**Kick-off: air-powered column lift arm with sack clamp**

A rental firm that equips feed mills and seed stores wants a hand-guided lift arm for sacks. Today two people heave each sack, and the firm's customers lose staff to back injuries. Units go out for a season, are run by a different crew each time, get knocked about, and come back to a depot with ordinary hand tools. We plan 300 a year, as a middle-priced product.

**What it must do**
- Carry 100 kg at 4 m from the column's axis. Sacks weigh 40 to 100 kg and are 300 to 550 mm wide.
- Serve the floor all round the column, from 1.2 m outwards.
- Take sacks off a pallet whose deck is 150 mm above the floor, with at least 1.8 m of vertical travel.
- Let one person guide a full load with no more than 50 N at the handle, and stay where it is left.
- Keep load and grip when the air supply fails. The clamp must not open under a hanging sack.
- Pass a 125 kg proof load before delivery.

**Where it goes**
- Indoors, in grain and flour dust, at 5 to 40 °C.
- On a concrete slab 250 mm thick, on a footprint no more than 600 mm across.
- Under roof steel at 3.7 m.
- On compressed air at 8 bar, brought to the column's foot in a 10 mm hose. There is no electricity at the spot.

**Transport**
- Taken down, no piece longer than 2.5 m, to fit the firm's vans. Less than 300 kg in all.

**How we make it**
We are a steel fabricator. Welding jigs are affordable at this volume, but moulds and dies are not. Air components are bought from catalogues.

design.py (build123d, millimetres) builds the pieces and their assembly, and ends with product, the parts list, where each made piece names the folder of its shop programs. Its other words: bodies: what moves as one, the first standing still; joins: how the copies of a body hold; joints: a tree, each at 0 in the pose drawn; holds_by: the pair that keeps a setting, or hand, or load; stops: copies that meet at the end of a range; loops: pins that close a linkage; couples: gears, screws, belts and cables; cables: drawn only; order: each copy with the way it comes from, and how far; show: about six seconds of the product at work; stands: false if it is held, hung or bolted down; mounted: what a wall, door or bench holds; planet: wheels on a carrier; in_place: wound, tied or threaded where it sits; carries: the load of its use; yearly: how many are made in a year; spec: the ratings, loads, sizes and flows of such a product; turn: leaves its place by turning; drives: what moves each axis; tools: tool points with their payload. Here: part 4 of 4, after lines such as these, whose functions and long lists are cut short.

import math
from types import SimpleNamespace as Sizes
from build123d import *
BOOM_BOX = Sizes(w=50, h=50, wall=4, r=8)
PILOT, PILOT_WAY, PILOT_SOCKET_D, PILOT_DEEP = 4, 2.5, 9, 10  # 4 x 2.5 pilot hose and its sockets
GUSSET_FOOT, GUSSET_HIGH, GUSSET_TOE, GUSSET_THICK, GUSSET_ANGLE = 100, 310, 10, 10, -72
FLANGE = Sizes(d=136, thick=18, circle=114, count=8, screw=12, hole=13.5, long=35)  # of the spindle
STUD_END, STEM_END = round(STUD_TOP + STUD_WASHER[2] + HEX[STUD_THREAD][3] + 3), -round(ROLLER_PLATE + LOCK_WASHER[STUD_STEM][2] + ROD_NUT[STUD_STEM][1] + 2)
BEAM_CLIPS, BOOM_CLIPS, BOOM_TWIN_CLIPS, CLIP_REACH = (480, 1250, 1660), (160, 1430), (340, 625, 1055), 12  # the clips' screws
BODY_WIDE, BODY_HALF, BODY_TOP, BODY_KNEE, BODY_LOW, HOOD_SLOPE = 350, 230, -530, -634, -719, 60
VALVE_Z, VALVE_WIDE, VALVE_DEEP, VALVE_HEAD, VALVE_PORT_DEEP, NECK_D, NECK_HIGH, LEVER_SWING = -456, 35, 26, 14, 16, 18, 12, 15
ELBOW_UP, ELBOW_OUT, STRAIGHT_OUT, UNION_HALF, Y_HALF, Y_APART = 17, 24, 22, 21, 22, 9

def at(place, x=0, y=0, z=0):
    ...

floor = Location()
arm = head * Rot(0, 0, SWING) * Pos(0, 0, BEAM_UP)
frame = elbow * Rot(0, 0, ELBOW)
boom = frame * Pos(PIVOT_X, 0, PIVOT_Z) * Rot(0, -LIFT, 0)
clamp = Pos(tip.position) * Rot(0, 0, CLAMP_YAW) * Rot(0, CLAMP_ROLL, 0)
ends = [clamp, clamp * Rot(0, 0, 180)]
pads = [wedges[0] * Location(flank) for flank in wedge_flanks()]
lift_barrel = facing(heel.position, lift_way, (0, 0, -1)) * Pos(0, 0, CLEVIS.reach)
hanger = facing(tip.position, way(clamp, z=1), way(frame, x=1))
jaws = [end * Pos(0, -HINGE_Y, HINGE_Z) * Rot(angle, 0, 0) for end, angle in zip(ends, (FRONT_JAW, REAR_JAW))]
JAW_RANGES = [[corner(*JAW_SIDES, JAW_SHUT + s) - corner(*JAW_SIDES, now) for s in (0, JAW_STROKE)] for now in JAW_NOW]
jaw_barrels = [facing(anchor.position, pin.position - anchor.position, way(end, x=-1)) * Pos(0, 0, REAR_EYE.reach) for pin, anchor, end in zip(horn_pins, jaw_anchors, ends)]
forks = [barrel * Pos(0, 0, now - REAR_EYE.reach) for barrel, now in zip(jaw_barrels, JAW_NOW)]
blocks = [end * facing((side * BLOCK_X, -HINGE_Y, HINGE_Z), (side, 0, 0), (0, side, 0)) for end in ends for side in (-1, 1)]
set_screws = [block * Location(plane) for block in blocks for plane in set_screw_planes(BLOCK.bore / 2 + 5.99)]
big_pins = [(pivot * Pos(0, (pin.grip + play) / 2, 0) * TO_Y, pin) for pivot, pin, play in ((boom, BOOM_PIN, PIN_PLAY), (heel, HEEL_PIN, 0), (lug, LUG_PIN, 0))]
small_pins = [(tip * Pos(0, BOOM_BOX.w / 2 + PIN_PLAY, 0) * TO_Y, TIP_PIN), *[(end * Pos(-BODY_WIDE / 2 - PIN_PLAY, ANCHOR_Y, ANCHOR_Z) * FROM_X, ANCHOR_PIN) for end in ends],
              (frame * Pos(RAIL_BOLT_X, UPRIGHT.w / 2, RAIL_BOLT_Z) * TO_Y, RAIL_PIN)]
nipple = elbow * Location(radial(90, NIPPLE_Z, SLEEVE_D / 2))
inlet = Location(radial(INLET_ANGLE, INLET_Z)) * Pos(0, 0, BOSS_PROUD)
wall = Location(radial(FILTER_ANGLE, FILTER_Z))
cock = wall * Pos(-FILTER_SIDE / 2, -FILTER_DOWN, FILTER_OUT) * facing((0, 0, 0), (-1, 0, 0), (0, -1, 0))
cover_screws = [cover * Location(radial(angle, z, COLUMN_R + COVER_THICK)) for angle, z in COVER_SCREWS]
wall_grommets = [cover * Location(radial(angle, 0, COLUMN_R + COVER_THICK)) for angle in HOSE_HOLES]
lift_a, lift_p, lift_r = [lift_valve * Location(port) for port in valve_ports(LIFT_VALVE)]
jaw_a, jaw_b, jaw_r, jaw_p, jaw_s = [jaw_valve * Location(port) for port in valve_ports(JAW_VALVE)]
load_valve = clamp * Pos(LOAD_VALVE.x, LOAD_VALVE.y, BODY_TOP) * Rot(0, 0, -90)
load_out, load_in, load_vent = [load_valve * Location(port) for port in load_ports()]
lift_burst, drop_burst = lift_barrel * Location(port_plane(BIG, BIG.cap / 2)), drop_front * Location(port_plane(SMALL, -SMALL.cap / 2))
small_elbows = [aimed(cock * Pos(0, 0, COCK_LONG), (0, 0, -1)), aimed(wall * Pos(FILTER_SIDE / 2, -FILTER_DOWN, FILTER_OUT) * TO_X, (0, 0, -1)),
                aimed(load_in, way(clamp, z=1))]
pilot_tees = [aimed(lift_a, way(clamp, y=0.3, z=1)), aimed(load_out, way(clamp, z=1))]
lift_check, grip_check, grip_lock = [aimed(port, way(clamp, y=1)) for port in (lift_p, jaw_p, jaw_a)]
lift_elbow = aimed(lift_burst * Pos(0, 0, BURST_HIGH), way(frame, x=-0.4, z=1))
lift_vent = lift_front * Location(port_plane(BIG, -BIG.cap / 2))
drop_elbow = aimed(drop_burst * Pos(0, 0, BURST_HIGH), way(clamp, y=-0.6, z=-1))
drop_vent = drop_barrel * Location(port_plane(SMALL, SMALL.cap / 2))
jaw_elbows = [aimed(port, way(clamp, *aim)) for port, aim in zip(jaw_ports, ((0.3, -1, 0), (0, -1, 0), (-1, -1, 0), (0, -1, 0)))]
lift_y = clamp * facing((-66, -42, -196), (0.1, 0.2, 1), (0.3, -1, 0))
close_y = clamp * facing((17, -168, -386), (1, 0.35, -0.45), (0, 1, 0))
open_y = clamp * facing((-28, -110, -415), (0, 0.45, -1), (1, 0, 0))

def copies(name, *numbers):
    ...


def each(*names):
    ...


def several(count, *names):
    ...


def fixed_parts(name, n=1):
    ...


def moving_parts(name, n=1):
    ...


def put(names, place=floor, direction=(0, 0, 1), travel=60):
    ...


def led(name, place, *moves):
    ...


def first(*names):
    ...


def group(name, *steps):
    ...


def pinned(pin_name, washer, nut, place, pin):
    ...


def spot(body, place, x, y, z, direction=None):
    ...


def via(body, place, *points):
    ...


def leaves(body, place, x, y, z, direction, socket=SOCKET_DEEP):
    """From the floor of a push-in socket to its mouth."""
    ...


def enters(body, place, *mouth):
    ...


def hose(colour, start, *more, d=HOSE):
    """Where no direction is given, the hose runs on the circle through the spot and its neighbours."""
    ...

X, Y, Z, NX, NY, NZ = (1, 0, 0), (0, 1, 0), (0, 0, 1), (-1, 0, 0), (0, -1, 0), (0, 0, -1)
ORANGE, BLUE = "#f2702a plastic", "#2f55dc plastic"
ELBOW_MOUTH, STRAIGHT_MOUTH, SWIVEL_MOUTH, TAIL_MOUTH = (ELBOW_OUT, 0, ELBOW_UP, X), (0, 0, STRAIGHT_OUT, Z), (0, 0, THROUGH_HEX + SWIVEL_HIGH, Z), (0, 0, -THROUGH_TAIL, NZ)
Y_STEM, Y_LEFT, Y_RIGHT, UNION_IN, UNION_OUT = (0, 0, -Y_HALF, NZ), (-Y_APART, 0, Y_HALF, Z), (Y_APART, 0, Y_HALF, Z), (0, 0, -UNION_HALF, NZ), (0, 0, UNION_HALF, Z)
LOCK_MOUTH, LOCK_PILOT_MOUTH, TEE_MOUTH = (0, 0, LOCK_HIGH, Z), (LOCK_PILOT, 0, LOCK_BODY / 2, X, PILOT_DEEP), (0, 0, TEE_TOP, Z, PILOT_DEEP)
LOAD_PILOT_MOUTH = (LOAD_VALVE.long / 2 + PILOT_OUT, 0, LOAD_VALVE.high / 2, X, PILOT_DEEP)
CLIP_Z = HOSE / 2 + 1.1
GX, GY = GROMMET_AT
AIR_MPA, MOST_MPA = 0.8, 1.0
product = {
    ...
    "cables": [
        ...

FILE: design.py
        hose(BLUE, leaves("clamp", lift_y, *Y_RIGHT), *via("clamp", clamp, (-25, -52, -108), (32, -5, -68)),
             *via("boom", boom, (1520, -170, 3), (1562, -160, 58), (1525, 0, 65), (1482, 124, 68), (1371, 137, 83), (1211, 61, 68)),
             *via("boom", boom, *[(x, CLIP_REACH, BOOM_BOX.h / 2 + CLIP_Z, NX) for x in BOOM_TWIN_CLIPS[::-1]], (262, 38, 28), (170, 58, -30)),
             spot("frame", frame, 500, 75, 85), enters("lift barrel", lift_elbow, *ELBOW_MOUTH)),
        # pilot lines: lift line to load valve, and its outlet to the lock valve
        hose(BLUE, leaves("clamp", pilot_tees[0], *TEE_MOUTH), *via("clamp", clamp, (130, -166, -513), (105, -143, -523, NX), (-82, -143, -523, NX)),
             enters("clamp", load_valve, *LOAD_PILOT_MOUTH), d=PILOT),
        hose(BLUE, leaves("clamp", pilot_tees[1], *TEE_MOUTH), *via("clamp", clamp, (-36, -83, -509), (-49, -125, -455)), enters("clamp", grip_lock, *LOCK_PILOT_MOUTH), d=PILOT),
        # jaw lines, through the grommet in the hood
        hose(BLUE, leaves("clamp", grip_lock, *LOCK_MOUTH), enters("clamp", close_y, *Y_STEM)),
        hose(BLUE, leaves("clamp", jaw_b, *STRAIGHT_MOUTH), *via("clamp", clamp, (-58, -152, -374), (-122, -102, -405)), enters("clamp", small_elbows[2], *ELBOW_MOUTH)),
        hose(BLUE, leaves("clamp", pilot_tees[1], *ELBOW_MOUTH), *via("clamp", clamp, (-94, -55, -414), (-68, -96, -346)), enters("clamp", open_y, *Y_STEM)),

        hose(BLUE, leaves("clamp", close_y, *Y_RIGHT), *via("clamp", clamp, (GX + 6, GY + 6, BODY_TOP, NZ), (-6, -92, -625), (-38, -96, -682), (-70, -40, -692)),
             enters("grip barrel 1", jaw_elbows[0], *ELBOW_MOUTH)),
        hose(BLUE, leaves("clamp", close_y, *Y_LEFT), *via("clamp", clamp, (GX + 6, GY - 6, BODY_TOP, NZ), (1, -119, -593), (36, -142, -640)),
             enters("grip barrel 2", jaw_elbows[2], *ELBOW_MOUTH)),
        hose(BLUE, leaves("clamp", open_y, *Y_LEFT), *via("clamp", clamp, (GX - 6, GY - 6, BODY_TOP, NZ), (-19, -110, -598), (-52, -132, -645)),
             enters("grip barrel 1", jaw_elbows[1], *ELBOW_MOUTH)),
        hose(BLUE, leaves("clamp", open_y, *Y_RIGHT), *via("clamp", clamp, (GX - 6, GY + 6, BODY_TOP, NZ), (-12, -76, -620), (30, -88, -684), (85, -55, -675)),
             enters("grip barrel 2", jaw_elbows[3], *ELBOW_MOUTH)),
    ],
    "order": [
        group("column", first("Base-1"), put("Column-1"), *[put(f"Gusset-{k + 1}", Rot(0, 0, GUSSET_ANGLE + 90 * k), X) for k in range(4)],
              put("Inlet boss-1", inlet, Z, 30), group("column head", first("Column head-1"), put("Column ring-1", floor, NZ, 70), put("Column cap-1")), put("@column head")),
        first("@column"),
        put(several(4, "Anchor stud")), put(several(4, "Lock washer M16")), put(several(4, "Anchor nut")),
        put("Spindle-1"), put(several(FLANGE.count, "Flange screw")), put("Inlet check valve-1", inlet),
        group("service unit", first("Filter regulator-1"), put(each("Shut-off valve", "Shut-off lever"), cock, Z, 20),
              *[put(f"Elbow fitting-{n}", small_elbows[n - 1], Z, 20) for n in (1, 2)]),
        put("@service unit", wall), put(copies("Screw M5", 1, 2), wall, Z, 10),
        group("arm", first("Beam-1"), put("Hub-1", arm, NX), put("Elbow sleeve-1", arm, X), put("Chord-1", arm, NZ),  # both housings are bored at this stage, while it lies flat
              put("Drop post-1", arm, NZ), put("Brace-1", arm, Y), put("Roller plate-1", arm, NZ), put("Stop wedge-1"),
              *[step for n, pad in enumerate(pads, 1) for step in (put(f"Stop pad-{n}", pad, Z, 10), put(copies("Pad screw", 2 * n - 1, 2 * n), pad, Z, 25))],
              put("Hub bearing cup-2"), put("Hub bearing cup-1", arm, NZ),  # each is pressed in with the hub's other end face on the anvil
              put("Hub bearing cone-1", arm, NZ), put("Hub seal-1", arm, NZ),
              put("Elbow bush-1", arm, NZ), put("Elbow bush-2"), put("Grease nipple-1", nipple, Z, 15), put(several(3, "Hose clip")), put(several(3, "Clip screw"))),
        put("@arm", travel=200),
        put("Hub bearing cone-2"), put("Hub locknut-1"), put(each("Rotary union body", "Rotary union rotor")),
        group("hub cap", first("Hub cap-1"), put("Cap O-ring-1", arm, NZ, 10), put("Cap grommet-1")), put("@hub cap"),
        group("cover", first("Hatch cover-1"), *[put(f"Column grommet-{n}", place, Z, 20) for n, place in enumerate(wall_grommets, 1)]),
        put("@cover", wall), *[put(f"Screw M5-{n}", place, Z, 10) for n, place in enumerate(cover_screws, 3)],
        *[step for n in (1, 2) for step in (
            group(f"roller {n}", first(f"Roller-{n}"), put([f"Roller bearing inner-{2 * n - 1}", f"Roller bearing outer-{2 * n - 1}"], arm, NZ), put(f"Roller spacer-{n}"),
                  put([f"Roller bearing inner-{2 * n}", f"Roller bearing outer-{2 * n}"]), put(f"Roller stud-{n}", arm, NZ, 90), put(f"Roller washer-{n}"), put(f"Locknut M12-{n}")),
            led(f"@roller {n}", arm, (0, 0, 3 - STEM_END), (0, (2 * n - 3) * 80, 0)),
            put(f"Lock washer M20-{n}", arm, NZ), put(f"Thin nut M20-{n}", arm, NZ))],  # set last of all: turned by its socket until it just bears under the empty arm, and locked
        group("frame", first("Top rail-1"), put("Pin block-1", frame, NX), put("Strut-1", frame, Y), put("Rail cap-1", frame, NX), put("Stop wedge-2", frame, NZ),  # the block is bored here
              put("Upright-1", frame, X), put("Upright cap-1"), put("Cheek-1", frame, Y), put("Nut cheek-1", frame, NY), put("Elbow pin-1", frame, NZ), put("Thrust washer-1", frame, NZ, 330)),
        put("@frame", travel=340), put("Elbow spacer-1", frame, NZ, 170),
        group("low rail", first("Low rail-1"), put("Rail eye-1", frame, NX), put("Bolt sleeve-1", frame, Y), put("Pivot sleeve-1", frame, Y), put("Pivot bush-1", frame, Y),
              put("Pivot bush-2", frame, NY)),
        put("@low rail", frame, NZ, 150), put("Washer M24-1", frame, NZ), put("Elbow nut-1", frame, NZ), put("Pin cap-1", frame, NZ), *pinned("Rail pin-1", "Washer M12-4", "Locknut M12-6", *small_pins[3]),
        group("boom", first("Boom-1"), put("Pivot sleeve-2", boom, Y), put(copies("Rod lug", 1, 2), boom, NZ), put("Pivot bush-3", boom, Y), put("Pivot bush-4", boom, NY),
              put(copies("Hose clip", 4, 5) + copies("Twin hose clip", 1, 2, 3), boom), put(copies("Clip screw", 4, 5, 6, 7, 8), boom)),
        put("@boom", boom, X, 100), *pinned("Boom pin-1", "Washer M16-1", "Locknut M16-1", *big_pins[0]),
        group("lift cylinder", first(*fixed_parts("Lift"), *moving_parts("Lift"), *several(4, "Lift cap screw"), *several(2, "Cushion screw")), put("Thin nut M20-3", lift_barrel),
              put(each("Lift rod end", "Lift rod end ball"), lift_barrel), put("Lift burst valve-1", lift_burst), put("Bleed elbow-1", lift_elbow), put("Lift vent-1", lift_vent)),
        put("@lift cylinder", lift_barrel, X, 150), *pinned("Heel pin-1", "Washer M16-2", "Locknut M16-2", *big_pins[1]),
        *pinned("Lug pin-1", "Washer M16-3", "Locknut M16-3", *big_pins[2]),
        group("clamp", first("Hood-1"),
              group("cradle", first("Cradle floor-1"), *[put(f"{name}-{n}", end, NX) for n, end in enumerate(ends, 1) for name in ("Cradle web", "Short spacer")]),
              put("@cradle", clamp, NZ), put("Panel-1", clamp),
              *[step for n, end in enumerate(ends, 1) for step in (
                  group(f"side {n}", first(f"Side plate-{n}"), put([f"Long spacer-{3 - n}", *copies("Edge bar", 2 * n - 1, 2 * n)], end, NX)), put(f"@side {n}", end, X, 80))],
              group("handle", first("Handle-1"), put("Crossbar-1", clamp, NZ, 100), put(copies("Handle stay", 1, 2), clamp, Y),
                    put(copies("Tube plug", 1, 2), clamp, NZ)), put("@handle", clamp, NY, 200),
              put("Hood grommet-1", clamp),
              group("drop cylinder", first(*fixed_parts("Drop"), *moving_parts("Drop")), put("Rod nut M16-1", clamp), put(each("Hanger", "Hanger ball"), clamp),
                    put("Spring pin-1", hanger, Y, 30), put("Drop vent-1", drop_vent)),  # rod end and rod are drilled together for the pin
              put("@drop cylinder", clamp, Z, 200), put(several(4, "Lock washer M8"), clamp, NZ), put(several(4, "Bolt M8"), clamp, NZ),
              put("Drop burst valve-1", drop_burst), put("Drop elbow-1", drop_elbow),
              *[step for n, end in enumerate(ends, 1) for step in (
                  group(f"grip cylinder {n}", first(*fixed_parts("Grip", n), *moving_parts("Grip", n), f"Grip eye ball-{n}"), put(f"Rod nut M16-{n + 1}", forks[n - 1]),
                        put(f"Fork-{n}", forks[n - 1]), put(copies("Grip elbow", 2 * n - 1, 2 * n), jaw_barrels[n - 1], Y)),
                  put(f"@grip cylinder {n}", end, NZ, 200), *pinned(f"Anchor pin-{n}", f"Washer M12-{n + 1}", f"Locknut M12-{n + 3}", *small_pins[n]))],
              *[step for n, (end, jaw) in enumerate(zip(ends, jaws), 1) for step in (
                  group(f"jaw {n}", first(f"Jaw-{n}"), put(f"Jaw shaft-{n}", jaw, NZ), put(f"Jaw rib-{2 * n - 1}", jaw, NX), put(f"Jaw rib-{2 * n}", jaw, X), put(f"Horn-{n}", jaw),
                        put([f"Horn bearing race-{n}", f"Horn bearing ball-{n}"], jaw, NX),
                        *[put([f"Bearing block-{k}", f"Bearing insert-{k}"], blocks[k - 1]) for k in (2 * n - 1, 2 * n)],
                        *[put(f"Set screw-{k}", set_screws[k - 1], Z, 10) for k in range(4 * n - 3, 4 * n + 1)]),
                  led(f"@jaw {n}", end, (0, -81, 0), (0, 0, -250)), led(f"Fork pin-{n}", end, (-40, 0, 0), (0, 60, -45), (15, 0, 0), (0, 0, -160)),
                  put(f"Fork clip-{n}", forks[n - 1], Y, 25))],
              put(several(8, "Lock washer M10"), clamp, NZ, 25), put(several(8, "Bolt M10"), clamp, NZ, 25),
              group("lift valve", first("Lift valve-1", "Lift lever-1"), put("Exhaust throttle-1", lift_r), put("Pilot tee-1", lift_a), put("Lift check valve-1", lift_p)),
              group("jaw valve", first("Jaw valve-1", "Jaw lever-1"), put(copies("Exhaust throttle", 2, 3), jaw_p), put("Grip check valve-1", jaw_p),
                    put("Grip lock valve-1", jaw_a), put("Straight fitting-1", jaw_b)),
              group("load valve", first("Load valve-1"), put("Elbow fitting-3", load_in), put("Exhaust throttle-4", load_vent), put("Pilot tee-2", load_out)),
              put("@lift valve", clamp, Y, 75), put("@jaw valve", clamp, Y, 75), put(copies("Panel nut", 1, 2), clamp, NY, 70), put(copies("Screw M4", 1, 2, 3, 4), clamp, NY, 15),
              put("@load valve", clamp), put(several(2, "Load valve screw"), clamp, Z, 30)),
        put("@clamp", clamp, NZ, 80), put("Tip spacer-1", boom, X), put("Tip sleeve-1", boom, Y, 30), *pinned("Tip pin-1", "Washer M12-1", "Locknut M12-3", *small_pins[0]),
        put(copies("Hose union", 1, 2)), put("Hose union-3", clamp, Y), put(copies("Y fitting", 1, 3, 4), clamp, X, 250), put("Y fitting-2", clamp, NX),
        {"put": copies("Cable tie", 1, 2), "in_place": "tied"},
    ],
    "show": [
        {"move": {"swing": 25, "elbow": 55, "jaw 1": JAW_RANGES[0][0], "jaw 2": JAW_RANGES[1][0], "jaw lever": -LEVER_SWING}, "seconds": 1.0},
        {"move": {"lift": -34, "hang.turn": 34, "drop.slide": 450, "lift lever": -LEVER_SWING}, "seconds": 1.2},
        {"move": {"jaw 1": JAW_RANGES[0][1], "jaw 2": JAW_RANGES[1][1], "jaw lever": LEVER_SWING, "lift lever": 0}, "seconds": 0.5},
        {"move": {"lift": 18, "hang.turn": -18, "drop.slide": 0, "lift lever": LEVER_SWING}, "seconds": 1.3},
        {"move": {"swing": 110, "elbow": 130, "drop.turn": 90, "lift lever": 0}, "seconds": 1.3},
        {"move": {"lift": -20, "hang.turn": 20, "lift lever": -LEVER_SWING}, "seconds": 1.0},
        {"move": {"jaw 1": JAW_RANGES[0][0], "jaw 2": JAW_RANGES[1][0], "jaw lever": -LEVER_SWING, "lift lever": 0}, "seconds": 0.5},
    ],
    "carries": [{"on": copies("Jaw", 1, 2), "newtons": 981}],
    "stands": False,
    "mounted": ["Base-1", *copies("Anchor stud", 1, 2, 3, 4)],
    "spec": {
        "grams": 215000,
        "loads": [{"in": copy, "bar": 10 * MOST_MPA} for copy in each("Lift barrel", "Drop barrel", "Grip barrel")],
        "flows": [{"of": "air", "bar": 10 * AIR_MPA, "in": at(small_elbows[0], ELBOW_OUT - 3, 0, ELBOW_UP), "out": at(small_elbows[1], ELBOW_OUT - 3, 0, ELBOW_UP),
                   "open": {"shut-off": 0}, "shut": {"shut-off": -90}, "bore": 5}],
    },
}
